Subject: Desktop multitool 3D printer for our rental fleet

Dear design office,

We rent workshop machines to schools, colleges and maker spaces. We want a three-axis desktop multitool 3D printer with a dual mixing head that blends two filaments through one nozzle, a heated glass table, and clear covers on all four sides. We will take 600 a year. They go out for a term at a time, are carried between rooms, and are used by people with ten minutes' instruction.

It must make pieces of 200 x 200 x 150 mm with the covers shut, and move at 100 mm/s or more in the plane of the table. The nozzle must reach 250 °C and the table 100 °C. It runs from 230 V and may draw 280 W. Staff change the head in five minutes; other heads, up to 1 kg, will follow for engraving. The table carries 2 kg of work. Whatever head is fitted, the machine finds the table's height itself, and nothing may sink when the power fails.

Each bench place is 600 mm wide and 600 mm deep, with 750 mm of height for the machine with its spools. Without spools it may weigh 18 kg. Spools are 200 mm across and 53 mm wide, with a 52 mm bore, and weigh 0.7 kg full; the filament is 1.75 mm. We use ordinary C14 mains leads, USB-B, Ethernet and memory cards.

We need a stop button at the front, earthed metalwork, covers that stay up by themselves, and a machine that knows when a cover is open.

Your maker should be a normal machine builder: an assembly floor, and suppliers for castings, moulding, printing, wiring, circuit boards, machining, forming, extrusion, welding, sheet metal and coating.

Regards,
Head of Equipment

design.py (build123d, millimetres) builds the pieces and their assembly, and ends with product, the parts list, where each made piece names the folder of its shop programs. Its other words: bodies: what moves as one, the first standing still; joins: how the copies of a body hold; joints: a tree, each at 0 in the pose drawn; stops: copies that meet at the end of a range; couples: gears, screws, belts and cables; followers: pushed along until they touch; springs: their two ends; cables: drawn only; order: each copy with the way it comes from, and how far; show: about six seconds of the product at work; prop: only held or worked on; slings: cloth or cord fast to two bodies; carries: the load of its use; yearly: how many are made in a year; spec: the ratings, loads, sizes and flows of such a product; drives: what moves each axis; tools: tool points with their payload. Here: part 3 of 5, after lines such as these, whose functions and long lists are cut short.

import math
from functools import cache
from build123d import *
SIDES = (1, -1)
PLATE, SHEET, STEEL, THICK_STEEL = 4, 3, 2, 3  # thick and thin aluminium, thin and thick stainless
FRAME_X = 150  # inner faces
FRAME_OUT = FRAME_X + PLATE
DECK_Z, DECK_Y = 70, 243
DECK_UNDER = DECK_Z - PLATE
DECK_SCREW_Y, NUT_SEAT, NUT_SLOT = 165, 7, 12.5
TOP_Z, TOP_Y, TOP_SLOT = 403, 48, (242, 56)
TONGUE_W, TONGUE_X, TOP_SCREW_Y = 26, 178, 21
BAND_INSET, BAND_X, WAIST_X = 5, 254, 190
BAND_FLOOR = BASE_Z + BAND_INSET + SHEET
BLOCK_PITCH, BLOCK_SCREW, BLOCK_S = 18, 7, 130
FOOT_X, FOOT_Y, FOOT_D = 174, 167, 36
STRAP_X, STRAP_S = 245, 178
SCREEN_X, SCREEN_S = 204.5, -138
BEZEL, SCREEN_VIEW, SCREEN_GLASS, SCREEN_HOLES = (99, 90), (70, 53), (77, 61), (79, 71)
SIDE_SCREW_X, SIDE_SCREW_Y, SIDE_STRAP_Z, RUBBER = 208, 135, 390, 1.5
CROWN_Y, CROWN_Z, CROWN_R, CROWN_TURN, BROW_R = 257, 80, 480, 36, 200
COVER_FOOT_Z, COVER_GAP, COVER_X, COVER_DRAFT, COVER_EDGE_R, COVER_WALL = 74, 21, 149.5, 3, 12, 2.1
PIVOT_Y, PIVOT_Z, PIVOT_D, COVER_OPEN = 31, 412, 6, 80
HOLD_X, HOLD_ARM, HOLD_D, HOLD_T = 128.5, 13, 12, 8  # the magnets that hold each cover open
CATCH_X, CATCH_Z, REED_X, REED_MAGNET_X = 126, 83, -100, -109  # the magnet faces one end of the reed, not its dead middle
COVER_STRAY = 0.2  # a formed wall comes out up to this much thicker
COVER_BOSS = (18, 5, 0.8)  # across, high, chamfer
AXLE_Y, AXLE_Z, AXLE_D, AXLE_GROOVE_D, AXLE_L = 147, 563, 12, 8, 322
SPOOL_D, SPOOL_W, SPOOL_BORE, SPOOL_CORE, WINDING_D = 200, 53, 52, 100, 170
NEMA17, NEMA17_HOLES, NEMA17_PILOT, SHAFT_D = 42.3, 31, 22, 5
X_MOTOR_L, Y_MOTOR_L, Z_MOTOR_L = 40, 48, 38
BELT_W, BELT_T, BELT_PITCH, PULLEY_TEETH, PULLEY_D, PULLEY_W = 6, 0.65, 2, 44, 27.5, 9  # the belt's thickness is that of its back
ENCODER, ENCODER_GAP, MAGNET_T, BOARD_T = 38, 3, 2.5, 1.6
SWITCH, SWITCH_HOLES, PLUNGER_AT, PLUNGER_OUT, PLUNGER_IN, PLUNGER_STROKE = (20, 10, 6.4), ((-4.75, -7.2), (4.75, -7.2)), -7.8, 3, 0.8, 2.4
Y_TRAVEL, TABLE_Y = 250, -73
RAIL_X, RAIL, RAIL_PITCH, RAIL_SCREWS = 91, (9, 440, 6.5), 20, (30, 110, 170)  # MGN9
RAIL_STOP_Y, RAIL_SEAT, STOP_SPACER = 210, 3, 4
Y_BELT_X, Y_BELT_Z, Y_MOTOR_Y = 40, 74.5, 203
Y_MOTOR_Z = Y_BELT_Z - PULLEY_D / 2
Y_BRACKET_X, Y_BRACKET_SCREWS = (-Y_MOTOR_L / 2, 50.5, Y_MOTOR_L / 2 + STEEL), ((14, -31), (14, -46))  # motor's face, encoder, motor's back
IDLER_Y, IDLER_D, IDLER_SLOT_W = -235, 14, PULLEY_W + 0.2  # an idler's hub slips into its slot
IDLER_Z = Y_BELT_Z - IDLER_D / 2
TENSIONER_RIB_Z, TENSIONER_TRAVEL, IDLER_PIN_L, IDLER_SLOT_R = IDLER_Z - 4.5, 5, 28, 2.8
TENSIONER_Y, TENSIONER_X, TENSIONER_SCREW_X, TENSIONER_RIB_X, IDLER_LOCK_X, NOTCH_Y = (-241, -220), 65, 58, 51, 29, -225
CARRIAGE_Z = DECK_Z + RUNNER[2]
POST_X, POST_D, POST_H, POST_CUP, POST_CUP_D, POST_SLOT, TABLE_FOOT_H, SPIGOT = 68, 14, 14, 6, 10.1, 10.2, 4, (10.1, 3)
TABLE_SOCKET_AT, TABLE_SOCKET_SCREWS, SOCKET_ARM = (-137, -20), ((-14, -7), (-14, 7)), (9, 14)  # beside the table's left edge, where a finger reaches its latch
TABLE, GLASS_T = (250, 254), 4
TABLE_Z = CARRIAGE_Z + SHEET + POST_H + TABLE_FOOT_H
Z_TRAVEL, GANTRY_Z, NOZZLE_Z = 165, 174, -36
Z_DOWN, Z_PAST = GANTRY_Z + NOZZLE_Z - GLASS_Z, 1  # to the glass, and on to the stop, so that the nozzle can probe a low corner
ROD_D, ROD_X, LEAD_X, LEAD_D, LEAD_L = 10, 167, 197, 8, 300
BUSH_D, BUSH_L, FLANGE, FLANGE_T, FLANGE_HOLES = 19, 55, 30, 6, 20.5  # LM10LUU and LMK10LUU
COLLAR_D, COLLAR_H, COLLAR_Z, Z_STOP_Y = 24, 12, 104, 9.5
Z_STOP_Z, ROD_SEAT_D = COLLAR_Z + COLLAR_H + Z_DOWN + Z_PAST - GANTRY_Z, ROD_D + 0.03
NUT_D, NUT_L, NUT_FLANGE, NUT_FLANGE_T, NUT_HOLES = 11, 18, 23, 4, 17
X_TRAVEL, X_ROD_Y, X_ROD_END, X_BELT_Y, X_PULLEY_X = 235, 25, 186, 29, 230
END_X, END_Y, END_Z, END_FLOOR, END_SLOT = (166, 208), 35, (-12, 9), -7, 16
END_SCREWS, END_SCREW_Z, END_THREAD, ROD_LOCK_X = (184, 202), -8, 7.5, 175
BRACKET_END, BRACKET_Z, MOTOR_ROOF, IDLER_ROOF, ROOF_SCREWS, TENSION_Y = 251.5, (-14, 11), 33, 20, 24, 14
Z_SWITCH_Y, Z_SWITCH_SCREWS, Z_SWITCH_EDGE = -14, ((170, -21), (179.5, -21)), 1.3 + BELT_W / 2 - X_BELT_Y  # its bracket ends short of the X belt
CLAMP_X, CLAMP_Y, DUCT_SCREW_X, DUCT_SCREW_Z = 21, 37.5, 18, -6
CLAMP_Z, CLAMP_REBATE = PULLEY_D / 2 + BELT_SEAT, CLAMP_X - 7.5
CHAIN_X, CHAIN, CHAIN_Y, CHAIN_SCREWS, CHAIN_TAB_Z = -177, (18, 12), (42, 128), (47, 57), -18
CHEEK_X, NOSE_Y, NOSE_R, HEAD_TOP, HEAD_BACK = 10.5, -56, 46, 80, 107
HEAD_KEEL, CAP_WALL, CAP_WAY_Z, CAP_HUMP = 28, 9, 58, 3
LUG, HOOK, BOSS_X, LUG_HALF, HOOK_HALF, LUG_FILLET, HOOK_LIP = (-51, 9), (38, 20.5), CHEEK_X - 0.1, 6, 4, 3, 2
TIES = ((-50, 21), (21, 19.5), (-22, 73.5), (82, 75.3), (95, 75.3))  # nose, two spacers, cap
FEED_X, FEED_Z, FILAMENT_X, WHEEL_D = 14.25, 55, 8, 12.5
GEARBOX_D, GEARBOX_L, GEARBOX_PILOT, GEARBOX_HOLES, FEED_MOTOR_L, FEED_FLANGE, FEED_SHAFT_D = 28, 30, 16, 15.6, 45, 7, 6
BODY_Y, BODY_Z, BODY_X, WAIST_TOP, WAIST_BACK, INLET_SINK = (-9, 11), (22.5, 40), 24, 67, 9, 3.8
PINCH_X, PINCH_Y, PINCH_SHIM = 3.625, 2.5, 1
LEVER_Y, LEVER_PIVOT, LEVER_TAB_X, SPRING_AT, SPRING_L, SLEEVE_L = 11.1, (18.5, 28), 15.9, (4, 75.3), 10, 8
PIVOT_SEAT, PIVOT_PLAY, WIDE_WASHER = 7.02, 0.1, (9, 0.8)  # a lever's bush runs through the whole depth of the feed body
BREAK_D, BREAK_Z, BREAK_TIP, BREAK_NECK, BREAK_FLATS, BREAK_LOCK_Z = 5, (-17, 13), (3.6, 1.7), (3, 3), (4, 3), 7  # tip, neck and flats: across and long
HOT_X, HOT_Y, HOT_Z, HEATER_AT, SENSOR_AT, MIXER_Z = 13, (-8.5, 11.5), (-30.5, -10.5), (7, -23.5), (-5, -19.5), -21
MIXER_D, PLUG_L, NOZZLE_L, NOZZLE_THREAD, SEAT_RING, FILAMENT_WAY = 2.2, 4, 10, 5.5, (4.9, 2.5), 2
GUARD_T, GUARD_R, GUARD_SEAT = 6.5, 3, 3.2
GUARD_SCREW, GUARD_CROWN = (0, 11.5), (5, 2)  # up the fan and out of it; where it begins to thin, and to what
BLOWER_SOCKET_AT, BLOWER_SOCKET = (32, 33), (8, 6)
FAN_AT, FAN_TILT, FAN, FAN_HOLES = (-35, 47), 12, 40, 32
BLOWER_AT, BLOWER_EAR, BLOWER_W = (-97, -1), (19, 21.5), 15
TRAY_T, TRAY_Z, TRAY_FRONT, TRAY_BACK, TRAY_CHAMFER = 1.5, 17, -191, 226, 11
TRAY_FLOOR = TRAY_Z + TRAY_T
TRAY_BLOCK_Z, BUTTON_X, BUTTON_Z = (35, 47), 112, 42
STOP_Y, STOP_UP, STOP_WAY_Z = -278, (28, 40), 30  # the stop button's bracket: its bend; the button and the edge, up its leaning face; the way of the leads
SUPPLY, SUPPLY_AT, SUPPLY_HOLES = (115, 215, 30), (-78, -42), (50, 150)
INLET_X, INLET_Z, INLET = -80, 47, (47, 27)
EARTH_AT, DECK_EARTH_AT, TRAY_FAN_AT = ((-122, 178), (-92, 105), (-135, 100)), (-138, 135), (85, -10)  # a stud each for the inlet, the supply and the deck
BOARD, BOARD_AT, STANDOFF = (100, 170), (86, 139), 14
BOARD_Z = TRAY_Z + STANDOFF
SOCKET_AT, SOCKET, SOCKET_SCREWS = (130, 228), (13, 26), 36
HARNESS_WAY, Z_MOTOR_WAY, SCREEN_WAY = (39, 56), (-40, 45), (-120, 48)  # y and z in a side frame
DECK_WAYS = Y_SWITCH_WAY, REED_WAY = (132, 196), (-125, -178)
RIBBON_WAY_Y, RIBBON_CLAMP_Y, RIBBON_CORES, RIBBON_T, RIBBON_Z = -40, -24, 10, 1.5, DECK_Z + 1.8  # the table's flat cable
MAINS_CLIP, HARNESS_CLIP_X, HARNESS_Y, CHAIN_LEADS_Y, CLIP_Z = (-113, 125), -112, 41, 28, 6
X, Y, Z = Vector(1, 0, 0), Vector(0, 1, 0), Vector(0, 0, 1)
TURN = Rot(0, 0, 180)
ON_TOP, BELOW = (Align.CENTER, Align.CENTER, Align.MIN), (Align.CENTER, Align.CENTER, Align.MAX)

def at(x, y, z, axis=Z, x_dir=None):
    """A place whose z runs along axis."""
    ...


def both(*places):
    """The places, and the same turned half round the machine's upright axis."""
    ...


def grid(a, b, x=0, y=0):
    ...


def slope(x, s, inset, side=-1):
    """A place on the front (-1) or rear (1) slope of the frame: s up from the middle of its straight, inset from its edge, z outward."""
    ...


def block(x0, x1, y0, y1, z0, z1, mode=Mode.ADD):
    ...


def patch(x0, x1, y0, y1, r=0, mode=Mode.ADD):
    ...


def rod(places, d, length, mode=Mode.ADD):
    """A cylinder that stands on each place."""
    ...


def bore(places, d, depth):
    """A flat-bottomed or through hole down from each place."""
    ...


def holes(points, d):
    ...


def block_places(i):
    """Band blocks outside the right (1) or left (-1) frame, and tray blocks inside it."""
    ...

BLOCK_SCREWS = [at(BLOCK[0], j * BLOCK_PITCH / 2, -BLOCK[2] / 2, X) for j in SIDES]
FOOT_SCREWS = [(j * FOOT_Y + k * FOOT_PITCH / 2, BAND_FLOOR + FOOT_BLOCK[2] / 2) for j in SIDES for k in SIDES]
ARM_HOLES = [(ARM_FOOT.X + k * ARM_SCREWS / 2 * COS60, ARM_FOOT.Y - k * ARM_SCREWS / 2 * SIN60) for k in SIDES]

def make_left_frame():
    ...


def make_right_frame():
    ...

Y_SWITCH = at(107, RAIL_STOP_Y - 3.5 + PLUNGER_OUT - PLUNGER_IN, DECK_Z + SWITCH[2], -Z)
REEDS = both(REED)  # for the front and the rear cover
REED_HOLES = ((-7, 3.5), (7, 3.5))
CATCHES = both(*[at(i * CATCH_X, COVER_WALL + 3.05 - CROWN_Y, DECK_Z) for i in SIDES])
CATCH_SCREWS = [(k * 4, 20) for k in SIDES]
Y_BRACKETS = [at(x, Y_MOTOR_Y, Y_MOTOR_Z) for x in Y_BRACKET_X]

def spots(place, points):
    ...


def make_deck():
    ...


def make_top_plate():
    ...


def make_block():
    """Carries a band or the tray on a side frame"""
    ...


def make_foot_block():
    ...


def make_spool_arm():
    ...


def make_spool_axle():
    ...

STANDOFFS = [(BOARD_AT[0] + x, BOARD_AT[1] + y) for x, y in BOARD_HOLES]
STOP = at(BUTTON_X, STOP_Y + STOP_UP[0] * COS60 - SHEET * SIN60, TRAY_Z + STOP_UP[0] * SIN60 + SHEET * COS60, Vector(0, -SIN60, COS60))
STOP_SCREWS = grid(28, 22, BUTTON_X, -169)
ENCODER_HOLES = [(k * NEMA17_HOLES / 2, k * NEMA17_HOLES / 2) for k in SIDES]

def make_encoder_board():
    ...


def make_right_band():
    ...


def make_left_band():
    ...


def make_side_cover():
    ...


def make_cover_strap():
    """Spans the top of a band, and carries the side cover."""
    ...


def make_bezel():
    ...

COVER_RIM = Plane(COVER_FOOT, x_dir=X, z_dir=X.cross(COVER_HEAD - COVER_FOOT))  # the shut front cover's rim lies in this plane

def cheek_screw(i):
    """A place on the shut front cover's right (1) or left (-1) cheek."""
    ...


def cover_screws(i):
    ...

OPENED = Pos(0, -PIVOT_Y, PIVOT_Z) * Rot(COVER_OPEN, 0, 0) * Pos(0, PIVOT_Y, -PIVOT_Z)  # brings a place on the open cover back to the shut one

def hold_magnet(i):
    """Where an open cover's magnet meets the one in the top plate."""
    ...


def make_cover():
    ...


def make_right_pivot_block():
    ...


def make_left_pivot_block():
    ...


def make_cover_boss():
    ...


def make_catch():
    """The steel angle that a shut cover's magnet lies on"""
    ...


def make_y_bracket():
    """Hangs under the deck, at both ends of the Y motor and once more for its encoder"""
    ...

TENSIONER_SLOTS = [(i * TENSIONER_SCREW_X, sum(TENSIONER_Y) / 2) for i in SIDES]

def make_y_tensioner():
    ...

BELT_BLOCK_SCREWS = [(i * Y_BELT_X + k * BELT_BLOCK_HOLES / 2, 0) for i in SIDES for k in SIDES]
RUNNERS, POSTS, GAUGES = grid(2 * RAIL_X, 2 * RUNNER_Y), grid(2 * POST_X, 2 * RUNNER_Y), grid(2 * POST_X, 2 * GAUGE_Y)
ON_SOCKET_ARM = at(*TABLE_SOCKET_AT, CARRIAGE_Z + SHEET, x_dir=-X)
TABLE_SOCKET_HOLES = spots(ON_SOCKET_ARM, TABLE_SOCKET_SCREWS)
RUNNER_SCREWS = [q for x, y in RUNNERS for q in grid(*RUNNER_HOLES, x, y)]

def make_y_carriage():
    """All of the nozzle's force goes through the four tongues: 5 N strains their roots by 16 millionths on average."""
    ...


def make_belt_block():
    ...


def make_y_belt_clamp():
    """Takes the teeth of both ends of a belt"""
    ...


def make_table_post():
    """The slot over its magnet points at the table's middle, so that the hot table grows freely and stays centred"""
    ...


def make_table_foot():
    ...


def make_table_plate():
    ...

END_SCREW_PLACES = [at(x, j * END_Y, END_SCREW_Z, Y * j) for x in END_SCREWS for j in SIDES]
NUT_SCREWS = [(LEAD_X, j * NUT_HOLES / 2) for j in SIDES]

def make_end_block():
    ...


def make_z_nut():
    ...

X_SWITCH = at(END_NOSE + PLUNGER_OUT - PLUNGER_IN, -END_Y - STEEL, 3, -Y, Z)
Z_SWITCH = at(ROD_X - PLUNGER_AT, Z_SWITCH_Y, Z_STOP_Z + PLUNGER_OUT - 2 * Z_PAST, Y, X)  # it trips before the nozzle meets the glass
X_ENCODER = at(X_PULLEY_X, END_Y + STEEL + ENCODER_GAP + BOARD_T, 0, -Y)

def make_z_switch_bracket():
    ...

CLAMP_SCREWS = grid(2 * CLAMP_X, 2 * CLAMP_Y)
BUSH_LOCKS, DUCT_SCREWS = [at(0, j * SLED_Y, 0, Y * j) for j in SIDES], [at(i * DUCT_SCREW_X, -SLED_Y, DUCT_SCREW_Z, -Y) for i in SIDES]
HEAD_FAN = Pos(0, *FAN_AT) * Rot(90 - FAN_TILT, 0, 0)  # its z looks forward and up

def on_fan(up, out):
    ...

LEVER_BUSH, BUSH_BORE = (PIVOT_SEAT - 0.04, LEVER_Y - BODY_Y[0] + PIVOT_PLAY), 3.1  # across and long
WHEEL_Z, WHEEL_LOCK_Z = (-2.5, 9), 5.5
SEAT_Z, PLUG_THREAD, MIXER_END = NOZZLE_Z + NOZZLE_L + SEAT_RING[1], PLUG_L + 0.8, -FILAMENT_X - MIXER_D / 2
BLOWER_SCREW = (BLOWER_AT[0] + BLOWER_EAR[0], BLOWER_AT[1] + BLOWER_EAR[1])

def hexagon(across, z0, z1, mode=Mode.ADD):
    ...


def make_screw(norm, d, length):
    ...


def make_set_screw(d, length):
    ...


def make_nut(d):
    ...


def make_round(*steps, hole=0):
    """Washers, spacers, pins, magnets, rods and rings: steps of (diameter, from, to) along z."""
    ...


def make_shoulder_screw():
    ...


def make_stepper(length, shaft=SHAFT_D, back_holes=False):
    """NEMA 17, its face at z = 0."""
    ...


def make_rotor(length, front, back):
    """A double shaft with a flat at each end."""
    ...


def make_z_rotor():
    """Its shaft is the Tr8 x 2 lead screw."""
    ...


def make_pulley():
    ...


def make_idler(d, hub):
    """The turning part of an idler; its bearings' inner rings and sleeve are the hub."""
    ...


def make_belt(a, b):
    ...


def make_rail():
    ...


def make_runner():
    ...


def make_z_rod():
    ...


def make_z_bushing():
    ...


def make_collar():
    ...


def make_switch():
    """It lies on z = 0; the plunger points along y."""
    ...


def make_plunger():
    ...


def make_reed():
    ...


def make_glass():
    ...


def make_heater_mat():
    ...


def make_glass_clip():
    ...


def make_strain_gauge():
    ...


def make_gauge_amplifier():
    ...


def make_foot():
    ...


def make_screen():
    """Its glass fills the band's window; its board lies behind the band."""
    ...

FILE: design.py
@cache
def make_button_nut():
    with BuildPart() as part:
        hexagon(19, 0, 3)
        rod([Pos()], 16, 3, Mode.SUBTRACT)
    return part.part


@cache
def make_inlet():
    with BuildPart() as part:
        Box(INLET[0] + 3, INLET[1] + 3, 2, align=ON_TOP)
        Box(*INLET, 24, align=BELOW)
        block(-22, 2, -8, 8, -14, 2, Mode.SUBTRACT)
        for x, y in ((-17, -2), (-10, 2), (-3, -2)):
            block(x - 1, x + 1, y - 2, y + 2, -14, -2)
        block(8, 20, -9, 9, 2, 5)
        for j in SIDES:  # snap catches
            block(-15, 15, j * 13, j * (INLET[1] / 2 + 0.6), -TRAY_T - 3, -TRAY_T)
    return part.part


@cache
def make_inlet_boot():
    """Stretched by 5% over the inlet's back, it covers the terminals."""
    (wide, high), wall, grip = INLET, 1.5, 0.7
    with BuildPart() as part:
        block(-wide / 2 - wall, wide / 2 + wall, -high / 2 - wall, high / 2 + wall, -38, -5)
        fillet(part.edges().group_by(Axis.Z)[0], 1.4)
        block(grip - wide / 2, wide / 2 - grip, grip - high / 2, high / 2 - grip, wall - 38, -5, Mode.SUBTRACT)
        block(-7.5, 7.5, -2.5, 2.5, -38, -36, Mode.SUBTRACT)
    return part.part


@cache
def make_supply():
    """Its terminals lie under their cover, and the wires enter by a slit."""
    with BuildPart() as part:
        Box(*SUPPLY, align=ON_TOP)
        for inside, top in ((1, SUPPLY[2] - 1.5), (0, 20.2)):
            block(-SUPPLY[0] / 2 + 2, SUPPLY[0] / 2 - 2, SUPPLY[1] / 2 - 16, SUPPLY[1] / 2 - inside, 16, top, Mode.SUBTRACT)
        bore([at(0, -55, SUPPLY[2])], 56, 2)
        bore([at(x, y, 0, -Z) for x, y in grid(*SUPPLY_HOLES)], 4, 5)
    return part.part


@cache
def make_head_socket():
    """It is put through the frame from outside, with its harness."""
    with BuildPart() as part:
        with BuildSketch(Plane.XY.offset(-PLATE)):
            SlotCenterToCenter(SOCKET_SCREWS, 9, rotation=90)
            holes([(0, k * SOCKET_SCREWS / 2) for k in SIDES], 3.2)
        extrude(amount=-2)
        block(-SOCKET[0] / 2, SOCKET[0] / 2, -SOCKET[1] / 2, SOCKET[1] / 2, -PLATE - 2, 13)
        block(-5, 5, -11.5, 11.5, 4, 13, Mode.SUBTRACT)
        block(-7, 7, -3.2, 3.2, 7.8, 10, Mode.SUBTRACT)  # windows for the plug's latches
    return part.part


@cache
def make_head_plug():
    with BuildPart() as part:
        block(-4.95, 4.95, -11.45, 11.45, 4, 13)
        block(-5.5, 5.5, -3, 3, 8, 10)
        block(-6, 6, -12.5, 12.5, 13, 23)
    return part.part


@cache
def make_blower_socket():
    """It snaps into the cheek from outside; its flange lies on z = 0."""
    w, h = BLOWER_SOCKET
    with BuildPart() as part:
        Box(w + 2, h + 2, 1, align=ON_TOP)
        Box(w, h, 9, align=BELOW)
        block(-w / 2 - 0.6, w / 2 + 0.6, -1.5, 1.5, -SHEET - 1.5, -SHEET)  # snap catches
        block(-3, 3, -2, 2, -6, 1, Mode.SUBTRACT)
        block(-1.2, 1.2, 0, h, -5.4, -3.6, Mode.SUBTRACT)  # window for the plug's latch
    return part.part


@cache
def make_blower_plug():
    with BuildPart() as part:
        block(-2.95, 2.95, -1.95, 1.95, -6, 1)
        block(-1, 1, 0, 2.5, -5.2, -3.8)
        block(-3.5, 3.5, -2.5, 2.5, 1, 8)
    return part.part


@cache
def make_table_socket():
    """It lies on z = 0 and opens along y; its hood grips the flat cable."""
    with BuildPart() as part:
        with BuildSketch():
            patch(-18, 0, -11, 11, 2)
            holes(TABLE_SOCKET_SCREWS, 3.2)
        extrude(amount=2)
        block(-9, 9, -12, 10, 0, 15)
        block(-7, 7, 1, 10, 3, 12, Mode.SUBTRACT)
        block(-2.2, 2.2, 4.8, 7, 11, 15, Mode.SUBTRACT)  # window for the plug's latch
    return part.part


@cache
def make_table_plug():
    with BuildPart() as part:
        block(-6.95, 6.95, 1, 10, 3.05, 11.95)
        block(-2, 2, 5, 7, 11, 12.5)
        block(-8, 8, 10, 20, 2, 13)
    return part.part


@cache
def make_chain():
    (w, h), (start, turn) = CHAIN, CHAIN_Y
    low, high = DECK_UNDER - h / 2, GANTRY_Z + CHAIN_TAB_Z - h / 2
    r = (high - low) / 2
    path = Wire([Edge.make_line((0, start, low), (0, turn, low)), Edge.make_three_point_arc((0, turn, low), (0, turn + r, low + r), (0, turn, high)), Edge.make_line((0, turn, high), (0, start, high))])
    with BuildPart() as part:
        for grow, mode in ((0, Mode.ADD), (-1.5, Mode.SUBTRACT)):
            with BuildSketch(Plane.YZ):
                with Locations((turn - 100, low + r)):
                    SlotCenterToCenter(200, 2 * r + h + 2 * grow)
                    SlotCenterToCenter(200, 2 * r - h - 2 * grow, mode=Mode.SUBTRACT)
                patch(-200, start, 0, 300, mode=Mode.SUBTRACT)
            extrude(amount=w / 2 + grow, both=True, mode=mode)
        with Locations(*[Plane(path @ (k / 20), x_dir=X, z_dir=path % (k / 20)) for k in range(2, 19)]):
            Box(w - 3, h + 2, 8, mode=Mode.SUBTRACT)
        for z in (DECK_UNDER, GANTRY_Z + CHAIN_TAB_Z):
            block(-w / 2 + 1.5, w / 2 - 1.5, start, start + 20, z - h, z - 1.5, Mode.SUBTRACT)
            bore([at(0, y, z) for y in CHAIN_SCREWS], 3.2, 2)
    return part.part


@cache
def make_spool():
    half = SPOOL_W / 2
    with BuildPart() as part:
        with BuildSketch(Plane.XZ):
            patch(SPOOL_BORE / 2, SPOOL_BORE / 2 + 2, -half, half)
            patch(SPOOL_CORE / 2 - 2, SPOOL_CORE / 2, -half, half)
            for k in SIDES:
                patch(SPOOL_CORE / 2, SPOOL_D / 2, k * (half - 3), k * (half - 1.5))
                for r in (67, SPOOL_D / 2 - 2):
                    patch(r, r + 2, k * (half - 3), k * half)
        revolve(axis=Axis.Z)
        with PolarLocations((SPOOL_BORE + SPOOL_CORE) / 4, 5, 90):
            Box((SPOOL_CORE - SPOOL_BORE) / 2 - 2, 2, SPOOL_W)
        with Locations(*[(0, 0, k * (half - 1)) for k in SIDES]):
            with PolarLocations((SPOOL_CORE + SPOOL_D) / 4 - 1, 16):
                Box((SPOOL_D - SPOOL_CORE) / 2, 1.5, 2)
    return part.part


@cache
def make_winding():
    half, turns = SPOOL_W / 2 - 3, 24
    rim = [(WINDING_D / 2 - 0.8 * (1 - k % 2), half * (k / turns - 1)) for k in range(2 * turns + 1)]
    with BuildPart() as part:
        with BuildSketch(Plane.XZ):
            Polygon((SPOOL_CORE / 2, -half), *rim, (SPOOL_CORE / 2, half), align=None)
        revolve(axis=Axis.Z)
    return part.part


# ---------------------------------------------------------------- where the copies stand; of a right and a left one, the right one comes first
ON_GANTRY, ON_TABLE = Pos(0, 0, GANTRY_Z), Pos(0, TABLE_Y, 0)
LEFT_END = TURN * ON_GANTRY
BAND_BLOCKS = [p for i in SIDES for p in block_places(i)[0]]
TRAY_BLOCKS = [p for i in SIDES for p in block_places(i)[1]]
T_SLOTS = [(i, j * y, z - PLATE / 2) for i in SIDES for y, z in ((DECK_SCREW_Y, DECK_Z), (TOP_SCREW_Y, TOP_Z)) for j in SIDES]
FEET, SCREEN = grid(2 * FOOT_X, 2 * FOOT_Y), slope(SCREEN_X, SCREEN_S, BAND_INSET)
SIDE_FLOOR = [(SIDE_SCREW_X, j * SIDE_SCREW_Y) for j in SIDES]
SIDE_NUTS = [at(x, y, BAND_FLOOR + 4.7) for x, y in SIDE_FLOOR] + [at(STRAP_X, 0, SIDE_STRAP_Z - 4.6, -Z)]
SPOOLS = [at(i * (SPOOL_W + 1) / 2, AXLE_Y, AXLE_Z + (AXLE_D - SPOOL_BORE) / 2, X) for i in SIDES]
BOSSES = both(*[cover_screws(i)[0] * Pos(0, 0, COVER_STRAY) for i in SIDES])
MAGNET_Y = COVER_WALL + 0.05 - CROWN_Y
Y_MOTOR, X_MOTOR = at(-Y_MOTOR_L / 2, Y_MOTOR_Y, Y_MOTOR_Z, -X), at(-X_PULLEY_X, -X_MOTOR_L / 2, GANTRY_Z, -Y)
Y_SHAFT, X_SHAFT = 24, 14.75  # out of the motor's face
Y_PULLEYS = [Y_MOTOR * Pos(0, 0, -Y_MOTOR_L / 2 - i * Y_BELT_X) for i in SIDES]
X_PULLEYS = [X_MOTOR * Pos(0, 0, j * X_BELT_Y - X_MOTOR_L / 2) for j in SIDES]
Y_IDLERS = [at(i * Y_BELT_X, IDLER_Y, IDLER_Z, X * i) for i in SIDES]
X_IDLERS = [at(X_PULLEY_X, -j * X_BELT_Y, GANTRY_Z, Y * -j) for j in SIDES]
ENCODERS = [at(Y_BRACKET_X[1] + ENCODER_GAP + BOARD_T, Y_MOTOR_Y, Y_MOTOR_Z, -X), LEFT_END * X_ENCODER]
SWITCHES = [Y_SWITCH, LEFT_END * X_SWITCH, LEFT_END * Z_SWITCH]
COLLARS = [at(i * ROD_X, 0, z) for z in (COLLAR_Z, GANTRY_Z + END_FLOOR + BUSH_L + Z_TRAVEL - Z_DOWN) for i in SIDES]
CHEEK_OUT, SPRING_X = CHEEK_X + SHEET, LEVER_TAB_X + STEEL
FEED_MOTORS = [ON_GANTRY * at(i * FEED_X, LEVER_Y + STEEL, FEED_Z, -Y, X * i) for i in SIDES]
WHEELS = [ON_GANTRY * at(i * FEED_X, 0, FEED_Z, -Y, X * i) for i in SIDES]
PINCHES = [ON_GANTRY * at(i * PINCH_X, PINCH_Y - PINCH_SHIM, FEED_Z, -Y) for i in SIDES]
PIVOTS = [ON_GANTRY * at(i * LEVER_PIVOT[0], LEVER_Y, LEVER_PIVOT[1], Y) for i in SIDES]
BLOWER_PLUG = ON_GANTRY * at(-CHEEK_OUT, *BLOWER_SOCKET_AT, -X)
BUTTONS = [STOP, at(-BUTTON_X, TRAY_FRONT, BUTTON_Z, -Y)]
TABLE_SOCKET = ON_TABLE * ON_SOCKET_ARM
RAIL_STOPS, RAIL_STOP_Z = grid(2 * RAIL_X, 2 * RAIL_STOP_Y), DECK_Z + RAIL_SEAT + STOP_SPACER
EARTHS = [at(*DECK_EARTH_AT, DECK_UNDER, -Z), *[at(x, y, TRAY_FLOOR) for x, y in EARTH_AT]]
ON_SOCKET, ON_INLET = at(-FRAME_X, *SOCKET_AT, X), at(INLET_X, TRAY_BACK, INLET_Z, Y)
TRAY_FAN_SCREWS = grid(FAN_HOLES, FAN_HOLES, *TRAY_FAN_AT)


def on_gantry(*places):
    return [ON_GANTRY * p for p in places]


def on_table(points, z, axis=Z):
    return [ON_TABLE * at(x, y, z, axis) for x, y in points]


def on_spring(x):
    return [ON_GANTRY * at(i * x, *SPRING_AT, X * i) for i in SIDES]


PLACES = {
    # frame
    "Left frame": [Pos(-FRAME_OUT, 0, 0)],
    "Right frame": [Pos(FRAME_X, 0, 0)],
    "Deck": [Pos(0, 0, DECK_UNDER)],
    "Top plate": [Pos(0, 0, TOP_Z - PLATE)],
    "Frame screw": [at(i * FRAME_OUT, y, z, X * i) for i, y, z in T_SLOTS],
    "Frame nut": [at(i * (FRAME_X - NUT_SEAT), y, z, X * -i, Z) for i, y, z in T_SLOTS],
    "Block": BAND_BLOCKS + TRAY_BLOCKS,
    "Block screw": [p * s for p in BAND_BLOCKS + TRAY_BLOCKS for s in BLOCK_SCREWS],
    "Foot block": both(*[at(FRAME_OUT, j * FOOT_Y, BAND_FLOOR) for j in SIDES]),
    "Foot block screw": both(*[at(FRAME_X, y, z, -X) for y, z in FOOT_SCREWS]),
    "Foot": [at(x, y, 0) for x, y in FEET],
    "Foot screw": [at(x, y, 12, -Z) for x, y in FEET],
    "Spool arm": [Pos(FRAME_OUT, 0, 0), Pos(-FRAME_OUT - PLATE, 0, 0)],
    "Arm screw": [at(i * (FRAME_OUT + PLATE), y, z, X * i) for i in SIDES for y, z in ARM_HOLES],
    "Spool axle": [at(0, AXLE_Y, AXLE_Z, X)],
    "Spool": SPOOLS,
    "Blue filament": SPOOLS[:1],
    "Yellow filament": SPOOLS[1:],
    # bands and covers
    "Right band": [Pos()],
    "Left band": [Pos()],
    "Band screw": [p * Pos(BLOCK_SCREW, 0, SHEET) for p in BAND_BLOCKS],
    "Side cover": both(Pos()),
    "Cover strap": both(Pos()),
    "Strap screw": both(*[slope(STRAP_X, STRAP_S, BAND_INSET, side) for side in SIDES]),
    "Strap nut": both(*[slope(STRAP_X, STRAP_S, BAND_INSET + SHEET + STEEL, side) * Rot(180, 0, 0) for side in SIDES]),
    "Side cover screw": both(*[at(x, y, BAND_FLOOR - SHEET, -Z) for x, y in SIDE_FLOOR], at(STRAP_X, 0, SIDE_STRAP_Z + STEEL)),
    "Outer rubber": both(*[at(x, y, BAND_FLOOR) for x, y in SIDE_FLOOR], at(STRAP_X, 0, SIDE_STRAP_Z, -Z)),
    "Inner rubber": both(*[p * Pos(0, 0, -RUBBER) for p in SIDE_NUTS]),
    "Side cover nut": both(*SIDE_NUTS),
    "Screen": [SCREEN],
    "Bezel": [SCREEN],
    "Bezel screw": [SCREEN * Pos(x, y, 2) for x, y in grid(*SCREEN_HOLES)],
    "Bezel nut": [SCREEN * at(x, y, -SHEET - BOARD_T, -Z) for x, y in grid(*SCREEN_HOLES)],

    "Cover": [COVER_RIM.location],
    "Rear cover": [TURN * COVER_RIM.location],
    "Right pivot block": both(Pos()),
    "Left pivot block": both(Pos()),
    "Insert": both(*[p * Pos(0, 0, -COVER_WALL - sunk) for i in SIDES for p, sunk in zip(cover_screws(i), (0.15, 0.15, 0.4))]),
    "Cover boss": BOSSES,
    "Boss screw": [p * Pos(0, 0, COVER_BOSS[1]) for p in BOSSES],
    "Cover screw": both(*[p for i in SIDES for p in (cover_screws(i)[1] * Pos(0, 0, COVER_STRAY), cheek_screw(i))]),
    "Pivot screw": both(*[at(i * (FRAME_X - 30), -PIVOT_Y, PIVOT_Z, X * -i) for i in SIDES]),
    "Pivot nut": both(*[at(i * FRAME_OUT, -PIVOT_Y, PIVOT_Z, X * i) for i in SIDES]),
    "Hold magnet": both(*[OPENED * hold_magnet(i) for i in SIDES]) + both(*[hold_magnet(i) * Pos(0, 0, -HOLD_T) for i in SIDES]),
    "Cover magnet": both(*[at(i * CATCH_X, MAGNET_Y, CATCH_Z, Y) for i in SIDES]) + both(at(REED_MAGNET_X, MAGNET_Y, CATCH_Z, Y)),
    "Catch": CATCHES,
    "Catch screw": [p * Pos(x, y, STEEL) for p in CATCHES for x, y in CATCH_SCREWS],
    "Cover sensor": REEDS,
    "Sensor screw": [p * Pos(x, y, 3) for p in REEDS for x, y in REED_HOLES],
    # Y axis and table
    "Rail": [at(i * RAIL_X, 0, DECK_Z) for i in SIDES],
    "Runner": on_table(RUNNERS, DECK_Z),
    "Rail screw": [at(i * RAIL_X, j * y, DECK_Z + RAIL_SEAT) for i in SIDES for j in SIDES for y in RAIL_SCREWS],
    "Stop spacer": [at(x, y, DECK_Z + RAIL_SEAT) for x, y in RAIL_STOPS],
    "Rail stop": [at(x, y, RAIL_STOP_Z) for x, y in RAIL_STOPS],
    "Rail stop screw": [at(x, y, RAIL_STOP_Z + 0.5) for x, y in RAIL_STOPS],
    "Y bracket": Y_BRACKETS,
    "Y bracket screw": [at(x, y, DECK_Z) for p in Y_BRACKETS for x, y in spots(p, Y_BRACKET_SCREWS)],
    "Y bracket nut": [at(x, y, DECK_UNDER - STEEL, -Z) for p in Y_BRACKETS for x, y in spots(p, Y_BRACKET_SCREWS)],
    "Y motor": [Y_MOTOR],
    "Y rotor": [Y_MOTOR],
    "Motor screw": [m * Pos(x, y, STEEL) for m in (Y_MOTOR, X_MOTOR) for x, y in grid(NEMA17_HOLES, NEMA17_HOLES)],
    "Motor back screw": [Y_MOTOR * at(x, y, -Y_MOTOR_L - STEEL, -Z) for x, y in grid(NEMA17_HOLES, NEMA17_HOLES)],
    "Pulley": Y_PULLEYS + X_PULLEYS,
    "Pulley screw": [p * at(12, 0, 0, X) for p in Y_PULLEYS + X_PULLEYS],
    "Encoder magnet": [Y_MOTOR * Pos(0, 0, -Y_MOTOR_L - Y_SHAFT - MAGNET_T), X_MOTOR * Pos(0, 0, X_SHAFT)],
    "Encoder board": ENCODERS,
    "Encoder spacer": [ENCODERS[0] * Pos(x, y, BOARD_T) for x, y in ENCODER_HOLES],
    "Y encoder screw": [ENCODERS[0] * at(x, y, 0, -Z) for x, y in ENCODER_HOLES],
    "Encoder nut": [ENCODERS[0] * Pos(x, y, BOARD_T + ENCODER_GAP + STEEL) for x, y in ENCODER_HOLES],
    "Y tensioner": [Pos()],
    "Y idler hub": Y_IDLERS,
    "Y idler": Y_IDLERS,
    "Y idler pin": [at(i * (TENSIONER_RIB_X - IDLER_PIN_L), IDLER_Y, IDLER_Z, X * i) for i in SIDES],
    "Y pin screw": [at(i * IDLER_LOCK_X, IDLER_Y, IDLER_Z + 2 + 4) for i in SIDES],
    "Y tension screw": [at(0, NOTCH_Y - 20, IDLER_Z, -Y)],
    "Tensioner screw": [at(x, y, DECK_Z + SHEET) for x, y in TENSIONER_SLOTS],
    "Y belt": [at(i * Y_BELT_X, 0, 0, X) for i in SIDES],
    "Switch": SWITCHES,
    "Switch plunger": SWITCHES,
    "Y switch screw": [at(x, y, DECK_Z + SWITCH[2]) for x, y in spots(Y_SWITCH, SWITCH_HOLES)],
    "Switch screw": [p * Pos(x, y, SWITCH[2]) for p in SWITCHES[1:] for x, y in SWITCH_HOLES],
    "Y carriage": on_table([(0, 0)], CARRIAGE_Z),
    "Runner washer": on_table(RUNNER_SCREWS, CARRIAGE_Z + SHEET),
    "Runner screw": on_table(RUNNER_SCREWS, CARRIAGE_Z + SHEET + 0.5),
    "Belt block": on_table([(i * Y_BELT_X, 0) for i in SIDES], Y_BELT_Z),
    "Y belt clamp": on_table([(i * Y_BELT_X, 0) for i in SIDES], Y_BELT_Z),
    "Y clamp screw": on_table(BELT_BLOCK_SCREWS, CARRIAGE_Z + SHEET),
    "Strain gauge": on_table(GAUGES, CARRIAGE_Z + SHEET),
    "Gauge amplifier": on_table([(0, 0)], CARRIAGE_Z + SHEET),
    "Table socket": [TABLE_SOCKET],
    "Table socket screw": on_table(TABLE_SOCKET_HOLES, CARRIAGE_Z + SHEET + 2),
    "Table plug": [TABLE_SOCKET],
    "Table post": [ON_TABLE * at(x, y, CARRIAGE_Z + SHEET, x_dir=Vector(x, y)) for x, y in POSTS],
    "Post screw": on_table(POSTS, CARRIAGE_Z, -Z),
    "Table magnet": on_table(POSTS, CARRIAGE_Z + SHEET + POST_H - POST_CUP),
    "Table foot": on_table(POSTS, TABLE_Z - TABLE_FOOT_H),
    "Table plate": on_table([(0, 0)], TABLE_Z),
    "Table screw": on_table(POSTS, TABLE_Z + SHEET),
    "Heater mat": on_table([(0, 0)], TABLE_Z),
    "Glass": on_table([(0, 0)], TABLE_Z + SHEET),
    "Glass clip": [ON_TABLE * p for p in both(*[at(TABLE[0] / 2, j * 115, TABLE_Z) for j in SIDES])],
    # Z axis
    "Z motor": [at(i * LEAD_X, 0, DECK_UNDER) for i in SIDES],
    "Lead screw": both(at(LEAD_X, 0, DECK_UNDER)),  # each is turned as its nut is, so that their threads mesh
    "Z motor screw": [at(x, y, DECK_Z) for i in SIDES for x, y in grid(NEMA17_HOLES, NEMA17_HOLES, i * LEAD_X)],
    "Z rod": [at(i * ROD_X, 0, DECK_Z) for i in SIDES],
    "Rod screw": [at(i * ROD_X, 0, DECK_UNDER, -Z) for i in SIDES],
    "Collar": COLLARS,
    "Collar screw": [p * at(0, -ROD_D / 2 - 8, COLLAR_H / 2, -Y) for p in COLLARS],
    # gantry
    "End block": both(ON_GANTRY),
    "Z bushing": both(*on_gantry(at(ROD_X, 0, END_FLOOR))),
    "Bushing screw": both(*on_gantry(*[at(x, y, END_FLOOR + FLANGE_T - 4.1) for x, y in grid(FLANGE_HOLES, FLANGE_HOLES, ROD_X)])),
    "Z nut": both(*on_gantry(at(LEAD_X, 0, END_Z[0]))),
    "Nut screw": both(*on_gantry(*[at(x, y, END_Z[0] - NUT_FLANGE_T, -Z) for x, y in NUT_SCREWS])),
    "Z stop screw": both(*on_gantry(at(ROD_X, Z_STOP_Y, Z_STOP_Z + 3, -Z))),
    "Z stop nut": both(*on_gantry(at(ROD_X, Z_STOP_Y, END_Z[0], -Z))),
    "Z switch bracket": [LEFT_END],
    "Z switch screw": [LEFT_END * at(x, y, END_Z[0] - STEEL, -Z) for x, y in Z_SWITCH_SCREWS],
    "X rod": [at(0, j * X_ROD_Y, GANTRY_Z, X) for j in SIDES],
    "Rod lock": both(*on_gantry(*[at(ROD_LOCK_X, j * X_ROD_Y, ROD_D / 2 + 4) for j in SIDES])),
    "Idler bracket": [ON_GANTRY],
    "Motor bracket": [LEFT_END],
    "Bracket screw": both(*on_gantry(*[p * Pos(0, 0, STEEL) for p in END_SCREW_PLACES])),
    "X motor plate": on_gantry(Pos(-X_PULLEY_X, 0, 0)),
    "Roof screw": on_gantry(*[at(k * ROOF_SCREWS / 2 - X_PULLEY_X, 0, MOTOR_ROOF) for k in SIDES]),
    "Clinch nut": on_gantry(*[at(k * ROOF_SCREWS / 2 - X_PULLEY_X, 0, MOTOR_ROOF - 2 * STEEL, -Z) for k in SIDES], *[at(CHAIN_X, y, CHAIN_TAB_Z + STEEL) for y in CHAIN_SCREWS]),
    "X motor": [X_MOTOR],
    "X rotor": [X_MOTOR],
    "Encoder standoff": [ENCODERS[1] * at(x, y, BOARD_T + ENCODER_GAP + STEEL, -Z) for x, y in ENCODER_HOLES],
    "X encoder screw": [ENCODERS[1] * at(x, y, 0, -Z) for x, y in ENCODER_HOLES],
    "Idler axle": [at(X_PULLEY_X, 0, GANTRY_Z, Y)],
    "X idler hub": X_IDLERS,
    "X idler": X_IDLERS,
    "Idler screw": [p * Pos(0, 0, END_Y + STEEL - X_BELT_Y) for p in X_IDLERS],
    "Tension strip": [at(BRACKET_END, 0, GANTRY_Z, X)],
    "X tension screw": [at(BRACKET_END + THICK_STEEL, k * TENSION_Y / 2, GANTRY_Z, X) for k in SIDES],
    "X belt": [at(0, -j * X_BELT_Y, GANTRY_Z, -Y) for j in SIDES],
    "Drag chain": [Pos(CHAIN_X, 0, 0)],
    "Chain screw": [at(CHAIN_X, y, z - 1.5, -Z) for z in (DECK_UNDER, GANTRY_Z + CHAIN_TAB_Z) for y in CHAIN_SCREWS],
    # X carriage and head
    "X carriage": [ON_GANTRY],
    "X bushing": [at(0, j * X_ROD_Y, GANTRY_Z, X) for j in SIDES],
    "Bushing lock": [at(0, j * (X_ROD_Y + BUSH_D / 2 + 6), GANTRY_Z, Y * j) for j in SIDES],
    "Hook pin": on_gantry(at(-14, *HOOK, X)),
    "X belt clamp": on_gantry(*[at(x, y, CLAMP_Z, Z, X * (y / CLAMP_Y)) for x, y in CLAMP_SCREWS]),
    "X clamp screw": on_gantry(*[at(x, y, CLAMP_Z + STEEL) for x, y in CLAMP_SCREWS]),
    "Cheek": on_gantry(Pos(CHEEK_X, 0, 0), Pos(-CHEEK_OUT, 0, 0)),
    "Nose": [ON_GANTRY * HEAD_FAN],
    "Fan guard": on_gantry(Pos(CHEEK_OUT, 0, 0)),
    "Left fan guard": on_gantry(Pos(-CHEEK_OUT, 0, 0)),
    "Guard screw": on_gantry(*[at(i * (CHEEK_OUT + GUARD_SEAT), *on_fan(*GUARD_SCREW), X * i) for i in SIDES]),
    "Head cap": [ON_GANTRY],
    "Cheek spacer": on_gantry(*[at(-CHEEK_X, *p, X) for p in TIES[1:3]]),
    "Cheek screw": on_gantry(*[at(-CHEEK_OUT, *p, -X) for p in TIES]),
    "Cheek nut": on_gantry(*[at(CHEEK_OUT, *p, X) for p in TIES]),
    "Head screw": on_gantry(at(-CHEEK_OUT, *LUG, -X)),
    "Head nut": on_gantry(at(CHEEK_OUT, *LUG, X)),
    "Feed body": [ON_GANTRY],
    "Filament guide": on_gantry(*[at(i * FILAMENT_X, 0, BODY_Z[1]) for i in SIDES]),
    "Pinch race": PINCHES,
    "Pinch roller": PINCHES,
    "Pinch shim": [p * Pos(0, 0, z) for z in (-PINCH_SHIM, 3) for p in PINCHES],
    "Pinch screw": [p * Pos(0, 0, 3 + PINCH_SHIM) for p in PINCHES],
    "Right lever": [ON_GANTRY],
    "Left lever": [ON_GANTRY],
    "Lever bush": PIVOTS,
    "Lever screw": [p * Pos(0, 0, STEEL) for p in PIVOTS],
    "Lever washer": [p * at(0, 0, -LEVER_BUSH[1], -Z) for p in PIVOTS],
    "Lever nut": [p * at(0, 0, -LEVER_BUSH[1] - WIDE_WASHER[1], -Z, Y) for p in PIVOTS],
    "Feed motor": FEED_MOTORS,
    "Feed gearbox": FEED_MOTORS,
    "Feed shaft": FEED_MOTORS,
    "Gearbox screw": [p * Pos(x, y, STEEL) for p in FEED_MOTORS for x, y in grid(GEARBOX_HOLES, GEARBOX_HOLES)],
    "Feed wheel": WHEELS,
    "Wheel screw": [p * at(6.5, 0, WHEEL_LOCK_Z, X) for p in WHEELS],
    "Lever stop nut": on_spring(CHEEK_OUT),
    "Lever spring": on_spring(SPRING_X),
    "Spring sleeve": on_spring(SPRING_X + SPRING_L - SLEEVE_L),
    "Spring washer": on_spring(SPRING_X + SPRING_L),
    "Spring screw": on_spring(SPRING_X + SPRING_L + WIDE_WASHER[1]),
    "Heat break": on_gantry(*[at(i * FILAMENT_X, 0, BREAK_Z[0]) for i in SIDES]),
    "Break lock": on_gantry(*[at(i * FILAMENT_X, BREAK_D / 2 + 4, BREAK_LOCK_Z, Y) for i in SIDES]),
    "Heater block": [ON_GANTRY],
    "Nozzle seat": on_gantry(at(0, 0, SEAT_Z)),
    "Nozzle": on_gantry(at(0, 0, NOZZLE_Z + NOZZLE_L / 2)),
    "Heater": on_gantry(at(0, *HEATER_AT, X)),
    "Heater lock": on_gantry(at(FILAMENT_X, HEATER_AT[0], HEATER_AT[1] - 7, -Z)),
    "Mixer plug": on_gantry(at(HOT_X, 0, MIXER_Z, X)),
    "Thermistor": on_gantry(at(HOT_X, *SENSOR_AT, X)),
    "Fan": [ON_GANTRY * HEAD_FAN, at(*TRAY_FAN_AT, TRAY_FLOOR + 5)],
    "Fan screw": [ON_GANTRY * HEAD_FAN * at(i * FAN_HOLES / 2, -FAN_HOLES / 2, -2, -Z) for i in SIDES],
    "Duct": [ON_GANTRY],
    "Duct screw": on_gantry(*[p * Pos(0, 0, 4) for p in DUCT_SCREWS]),
    "Blower": on_gantry(Pos(0, *BLOWER_AT)),
    "Blower screw": on_gantry(at(BLOWER_W / 2, *BLOWER_SCREW, X)),
    "Blower nut": on_gantry(at(-BLOWER_W / 2 - 4, *BLOWER_SCREW, -X)),
    "Blower socket": [BLOWER_PLUG],
    "Blower plug": [BLOWER_PLUG],
    # tray and electrics
    "Tray": [Pos()],
    "Tray screw": [p * Pos(BLOCK_SCREW, 0, TRAY_T) for p in TRAY_BLOCKS],
    "Supply": [at(*SUPPLY_AT, TRAY_FLOOR)],
    "Supply screw": [at(x, y, TRAY_Z, -Z) for x, y in grid(*SUPPLY_HOLES, *SUPPLY_AT)],
    "Inlet": [ON_INLET],
    "Inlet boot": [ON_INLET],
    "Earth stud": [at(*DECK_EARTH_AT, DECK_Z, -Z), *[at(x, y, TRAY_Z) for x, y in EARTH_AT]],
    "Earth lug": EARTHS,
    "Earth washer": [p * Pos(0, 0, 1) for p in EARTHS],
    "Earth nut": [p * Pos(0, 0, 1.8) for p in EARTHS],
    "Standoff": [at(x, y, TRAY_Z) for x, y in STANDOFFS],
    "Main board": [at(*BOARD_AT, BOARD_Z)],
    "Board screw": [at(x, y, BOARD_Z + BOARD_T) for x, y in STANDOFFS],
    "Tray fan screw": [at(x, y, TRAY_Z, -Z) for x, y in TRAY_FAN_SCREWS],
    "Tray fan nut": [at(x, y, TRAY_FLOOR + 10) for x, y in TRAY_FAN_SCREWS],
    "Stop button": BUTTONS[:1],
    "Reset button": BUTTONS[1:],
    "Button nut": [p * at(0, 0, -wall, -Z) for p, wall in zip(BUTTONS, (SHEET, TRAY_T))],
    "Stop bracket": [Pos()],
    "Stop bracket screw": [at(x, y, TRAY_Z - SHEET, -Z) for x, y in STOP_SCREWS],
    "Stop bracket nut": [at(x, y, TRAY_FLOOR) for x, y in STOP_SCREWS],
    "Tray grommet": [at(BUTTON_X, TRAY_FRONT + TRAY_T, STOP_WAY_Z, -Y)],
    "Wide grommet": [at(-FRAME_X, *HARNESS_WAY, -X)],
    "Grommet": [at(*way, DECK_UNDER) for way in DECK_WAYS] + [at(i * FRAME_X, *way, X * i) for i, way in ((-1, Z_MOTOR_WAY), (1, Z_MOTOR_WAY), (1, SCREEN_WAY))],
    "Cable clip": [at(HARNESS_CLIP_X, y, DECK_UNDER, -Z, Y) for y in (HARNESS_Y, CHAIN_LEADS_Y)] + [at(*MAINS_CLIP, TRAY_FLOOR)],
    "Ribbon clamp": [at(TABLE_SOCKET_AT[0], RIBBON_CLAMP_Y, DECK_Z)],
    "Head socket": [ON_SOCKET],
    "Socket screw": [ON_SOCKET * at(0, k * SOCKET_SCREWS / 2, -PLATE - 2, -Z) for k in SIDES],
    "Cable tie": on_gantry(at(0, HEAD_BACK - CAP_WALL, CAP_WAY_Z, -Y)),
    "Head plug": [ON_SOCKET],
}


if __name__ == "__main__":
    assembly = Compound(children=[
        *[place * make_left_frame() for place in PLACES["Left frame"]],  # Left frame
        *[place * make_right_frame() for place in PLACES["Right frame"]],  # Right frame
        *[place * make_deck() for place in PLACES["Deck"]],  # Deck
        *[place * make_top_plate() for place in PLACES["Top plate"]],  # Top plate
        *[place * make_screw("ISO7380", 4, 16) for place in PLACES["Frame screw"]],  # Frame screw
        *[place * make_nut(4) for place in PLACES["Frame nut"]],  # Frame nut
        *[place * make_block() for place in PLACES["Block"]],  # Block
        *[place * make_screw("ISO4762", 3, 16) for place in PLACES["Block screw"]],  # Block screw
        *[place * make_foot_block() for place in PLACES["Foot block"]],  # Foot block
        *[place * make_screw("ISO7380", 4, 12) for place in PLACES["Foot block screw"]],  # Foot block screw
        *[place * make_foot() for place in PLACES["Foot"]],  # Foot
        *[place * make_screw("ISO4762", 5, 20) for place in PLACES["Foot screw"]],  # Foot screw
        *[place * make_spool_arm() for place in PLACES["Spool arm"]],  # Spool arm
        *[place * make_screw("ISO7380", 4, 8) for place in PLACES["Arm screw"]],  # Arm screw
        *[place * make_spool_axle() for place in PLACES["Spool axle"]],  # Spool axle
        *[place * make_spool() for place in PLACES["Spool"]],  # Spool
        *[place * make_winding() for place in PLACES["Blue filament"]],  # Blue filament
        *[place * make_winding() for place in PLACES["Yellow filament"]],  # Yellow filament
        *[place * make_right_band() for place in PLACES["Right band"]],  # Right band
        *[place * make_left_band() for place in PLACES["Left band"]],  # Left band
        *[place * make_screw("ISO7380", 4, 10) for place in PLACES["Band screw"]],  # Band screw
        *[place * make_side_cover() for place in PLACES["Side cover"]],  # Side cover
        *[place * make_cover_strap() for place in PLACES["Cover strap"]],  # Cover strap
        *[place * make_screw("ISO7380", 4, 10) for place in PLACES["Strap screw"]],  # Strap screw
        *[place * make_nut(4) for place in PLACES["Strap nut"]],  # Strap nut
        *[place * make_screw("ISO7380", 4, 12) for place in PLACES["Side cover screw"]],  # Side cover screw
        *[place * make_round((10, 0, RUBBER), hole=4.2) for place in PLACES["Outer rubber"]],  # Outer rubber
        *[place * make_round((10, 0, RUBBER), hole=4.2) for place in PLACES["Inner rubber"]],  # Inner rubber
        *[place * make_nut(4) for place in PLACES["Side cover nut"]],  # Side cover nut
        *[place * make_screen() for place in PLACES["Screen"]],  # Screen
        *[place * make_bezel() for place in PLACES["Bezel"]],  # Bezel
        *[place * make_screw("ISO7380", 3, 10) for place in PLACES["Bezel screw"]],  # Bezel screw
        *[place * make_nut(3) for place in PLACES["Bezel nut"]],  # Bezel nut
        *[place * make_cover() for place in PLACES["Cover"]],  # Cover
        *[place * make_cover() for place in PLACES["Rear cover"]],  # Rear cover
        *[place * make_right_pivot_block() for place in PLACES["Right pivot block"]],  # Right pivot block
        *[place * make_left_pivot_block() for place in PLACES["Left pivot block"]],  # Left pivot block
        *[place * make_round((4, -4, 0), hole=3) for place in PLACES["Insert"]],  # Insert
        *[place * make_cover_boss() for place in PLACES["Cover boss"]],  # Cover boss
        *[place * make_screw("ISO10642", 3, 12) for place in PLACES["Boss screw"]],  # Boss screw
        *[place * make_screw("ISO4762", 3, 8) for place in PLACES["Cover screw"]],  # Cover screw
        *[place * make_shoulder_screw() for place in PLACES["Pivot screw"]],  # Pivot screw
        *[place * make_nut(5) for place in PLACES["Pivot nut"]],  # Pivot nut
        *[place * make_round((HOLD_D, 0, HOLD_T)) for place in PLACES["Hold magnet"]],  # Hold magnet
        *[place * make_round((10, 0, 3)) for place in PLACES["Cover magnet"]],  # Cover magnet
        *[place * make_catch() for place in PLACES["Catch"]],  # Catch
        *[place * make_screw("ISO7380", 3, 6) for place in PLACES["Catch screw"]],  # Catch screw
        *[place * make_reed() for place in PLACES["Cover sensor"]],  # Cover sensor
        *[place * make_screw("ISO7380", 3, 6) for place in PLACES["Sensor screw"]],  # Sensor screw
        *[place * make_rail() for place in PLACES["Rail"]],  # Rail
        *[place * make_runner() for place in PLACES["Runner"]],  # Runner
        *[place * make_screw("ISO4762", 3, 8) for place in PLACES["Rail screw"]],  # Rail screw
        *[place * make_round((5.5, 0, STOP_SPACER), hole=3.2) for place in PLACES["Stop spacer"]],  # Stop spacer
        *[place * make_round((7, 0, 0.5), hole=3.2) for place in PLACES["Rail stop"]],  # Rail stop
        *[place * make_screw("ISO4762", 3, 12) for place in PLACES["Rail stop screw"]],  # Rail stop screw
        *[place * make_y_bracket() for place in PLACES["Y bracket"]],  # Y bracket
        *[place * make_screw("ISO7380", 4, 10) for place in PLACES["Y bracket screw"]],  # Y bracket screw
        *[place * make_nut(4) for place in PLACES["Y bracket nut"]],  # Y bracket nut
        *[place * make_stepper(Y_MOTOR_L, back_holes=True) for place in PLACES["Y motor"]],  # Y motor
        *[place * make_rotor(Y_MOTOR_L, Y_SHAFT, Y_SHAFT) for place in PLACES["Y rotor"]],  # Y rotor
        *[place * make_screw("ISO7380", 3, 6) for place in PLACES["Motor screw"]],  # Motor screw
        *[place * make_screw("ISO7380", 3, 6) for place in PLACES["Motor back screw"]],  # Motor back screw
        *[place * make_pulley() for place in PLACES["Pulley"]],  # Pulley
        *[place * make_set_screw(4, 10) for place in PLACES["Pulley screw"]],  # Pulley screw
        *[place * make_round((6, 0, MAGNET_T)) for place in PLACES["Encoder magnet"]],  # Encoder magnet
        *[place * make_encoder_board() for place in PLACES["Encoder board"]],  # Encoder board
        *[place * make_round((6, 0, ENCODER_GAP), hole=3.2) for place in PLACES["Encoder spacer"]],  # Encoder spacer
        *[place * make_screw("ISO7380", 3, 10) for place in PLACES["Y encoder screw"]],  # Y encoder screw
        *[place * make_nut(3) for place in PLACES["Encoder nut"]],  # Encoder nut
        *[place * make_y_tensioner() for place in PLACES["Y tensioner"]],  # Y tensioner
        *[place * make_round((8, -PULLEY_W / 2, PULLEY_W / 2), (10, -2, 2), hole=4.03) for place in PLACES["Y idler hub"]],  # Y idler hub
        *[place * make_idler(IDLER_D, 8) for place in PLACES["Y idler"]],  # Y idler
        *[place * make_round((4, 0, IDLER_PIN_L)) for place in PLACES["Y idler pin"]],  # Y idler pin
        *[place * make_screw("ISO4762", 3, 4) for place in PLACES["Y pin screw"]],  # Y pin screw
        *[place * make_set_screw(3, 20) for place in PLACES["Y tension screw"]],  # Y tension screw
        *[place * make_screw("ISO4762", 3, 8) for place in PLACES["Tensioner screw"]],  # Tensioner screw
        *[place * make_belt((IDLER_Y, IDLER_Z, IDLER_D), (Y_MOTOR_Y, Y_MOTOR_Z, PULLEY_D)) for place in PLACES["Y belt"]],  # Y belt
        *[place * make_switch() for place in PLACES["Switch"]],  # Switch
        *[place * make_plunger() for place in PLACES["Switch plunger"]],  # Switch plunger
        *[place * make_screw("ISO4762", 2, 10) for place in PLACES["Y switch screw"]],  # Y switch screw
        *[place * make_screw("ISO4762", 2, 10) for place in PLACES["Switch screw"]],  # Switch screw
        *[place * make_y_carriage() for place in PLACES["Y carriage"]],  # Y carriage
        *[place * make_round((7, 0, 0.5), hole=3.2) for place in PLACES["Runner washer"]],  # Runner washer
        *[place * make_screw("ISO4762", 3, 6) for place in PLACES["Runner screw"]],  # Runner screw
        *[place * make_belt_block() for place in PLACES["Belt block"]],  # Belt block
        *[place * make_y_belt_clamp() for place in PLACES["Y belt clamp"]],  # Y belt clamp
        *[place * make_screw("ISO4762", 3, 12) for place in PLACES["Y clamp screw"]],  # Y clamp screw
        *[place * make_strain_gauge() for place in PLACES["Strain gauge"]],  # Strain gauge
        *[place * make_gauge_amplifier() for place in PLACES["Gauge amplifier"]],  # Gauge amplifier
        *[place * make_table_socket() for place in PLACES["Table socket"]],  # Table socket
        *[place * make_screw("ISO7380", 3, 5) for place in PLACES["Table socket screw"]],  # Table socket screw
        *[place * make_table_plug() for place in PLACES["Table plug"]],  # Table plug
        *[place * make_table_post() for place in PLACES["Table post"]],  # Table post
        *[place * make_screw("ISO7380", 3, 8) for place in PLACES["Post screw"]],  # Post screw
        *[place * make_round((10, 0, 3)) for place in PLACES["Table magnet"]],  # Table magnet
        *[place * make_table_foot() for place in PLACES["Table foot"]],  # Table foot
        *[place * make_table_plate() for place in PLACES["Table plate"]],  # Table plate
        *[place * make_screw("ISO10642", 3, 8) for place in PLACES["Table screw"]],  # Table screw
        *[place * make_heater_mat() for place in PLACES["Heater mat"]],  # Heater mat
        *[place * make_glass() for place in PLACES["Glass"]],  # Glass
        *[place * make_glass_clip() for place in PLACES["Glass clip"]],  # Glass clip
        *[place * make_stepper(Z_MOTOR_L, LEAD_D) for place in PLACES["Z motor"]],  # Z motor
        *[place * make_z_rotor() for place in PLACES["Lead screw"]],  # Lead screw
        *[place * make_screw("ISO4762", 3, 8) for place in PLACES["Z motor screw"]],  # Z motor screw
        *[place * make_z_rod() for place in PLACES["Z rod"]],  # Z rod
        *[place * make_screw("ISO4762", 5, 12) for place in PLACES["Rod screw"]],  # Rod screw
        *[place * make_collar() for place in PLACES["Collar"]],  # Collar
        *[place * make_set_screw(5, 8) for place in PLACES["Collar screw"]],  # Collar screw
        *[place * make_end_block() for place in PLACES["End block"]],  # End block
        *[place * make_z_bushing() for place in PLACES["Z bushing"]],  # Z bushing
        *[place * make_screw("ISO4762", 4, 6) for place in PLACES["Bushing screw"]],  # Bushing screw
        *[place * make_z_nut() for place in PLACES["Z nut"]],  # Z nut
        *[place * make_screw("ISO4762", 3, 8) for place in PLACES["Nut screw"]],  # Nut screw
        *[place * make_screw("ISO4762", 3, 16) for place in PLACES["Z stop screw"]],  # Z stop screw
        *[place * make_nut(3) for place in PLACES["Z stop nut"]],  # Z stop nut
        *[place * make_z_switch_bracket() for place in PLACES["Z switch bracket"]],  # Z switch bracket
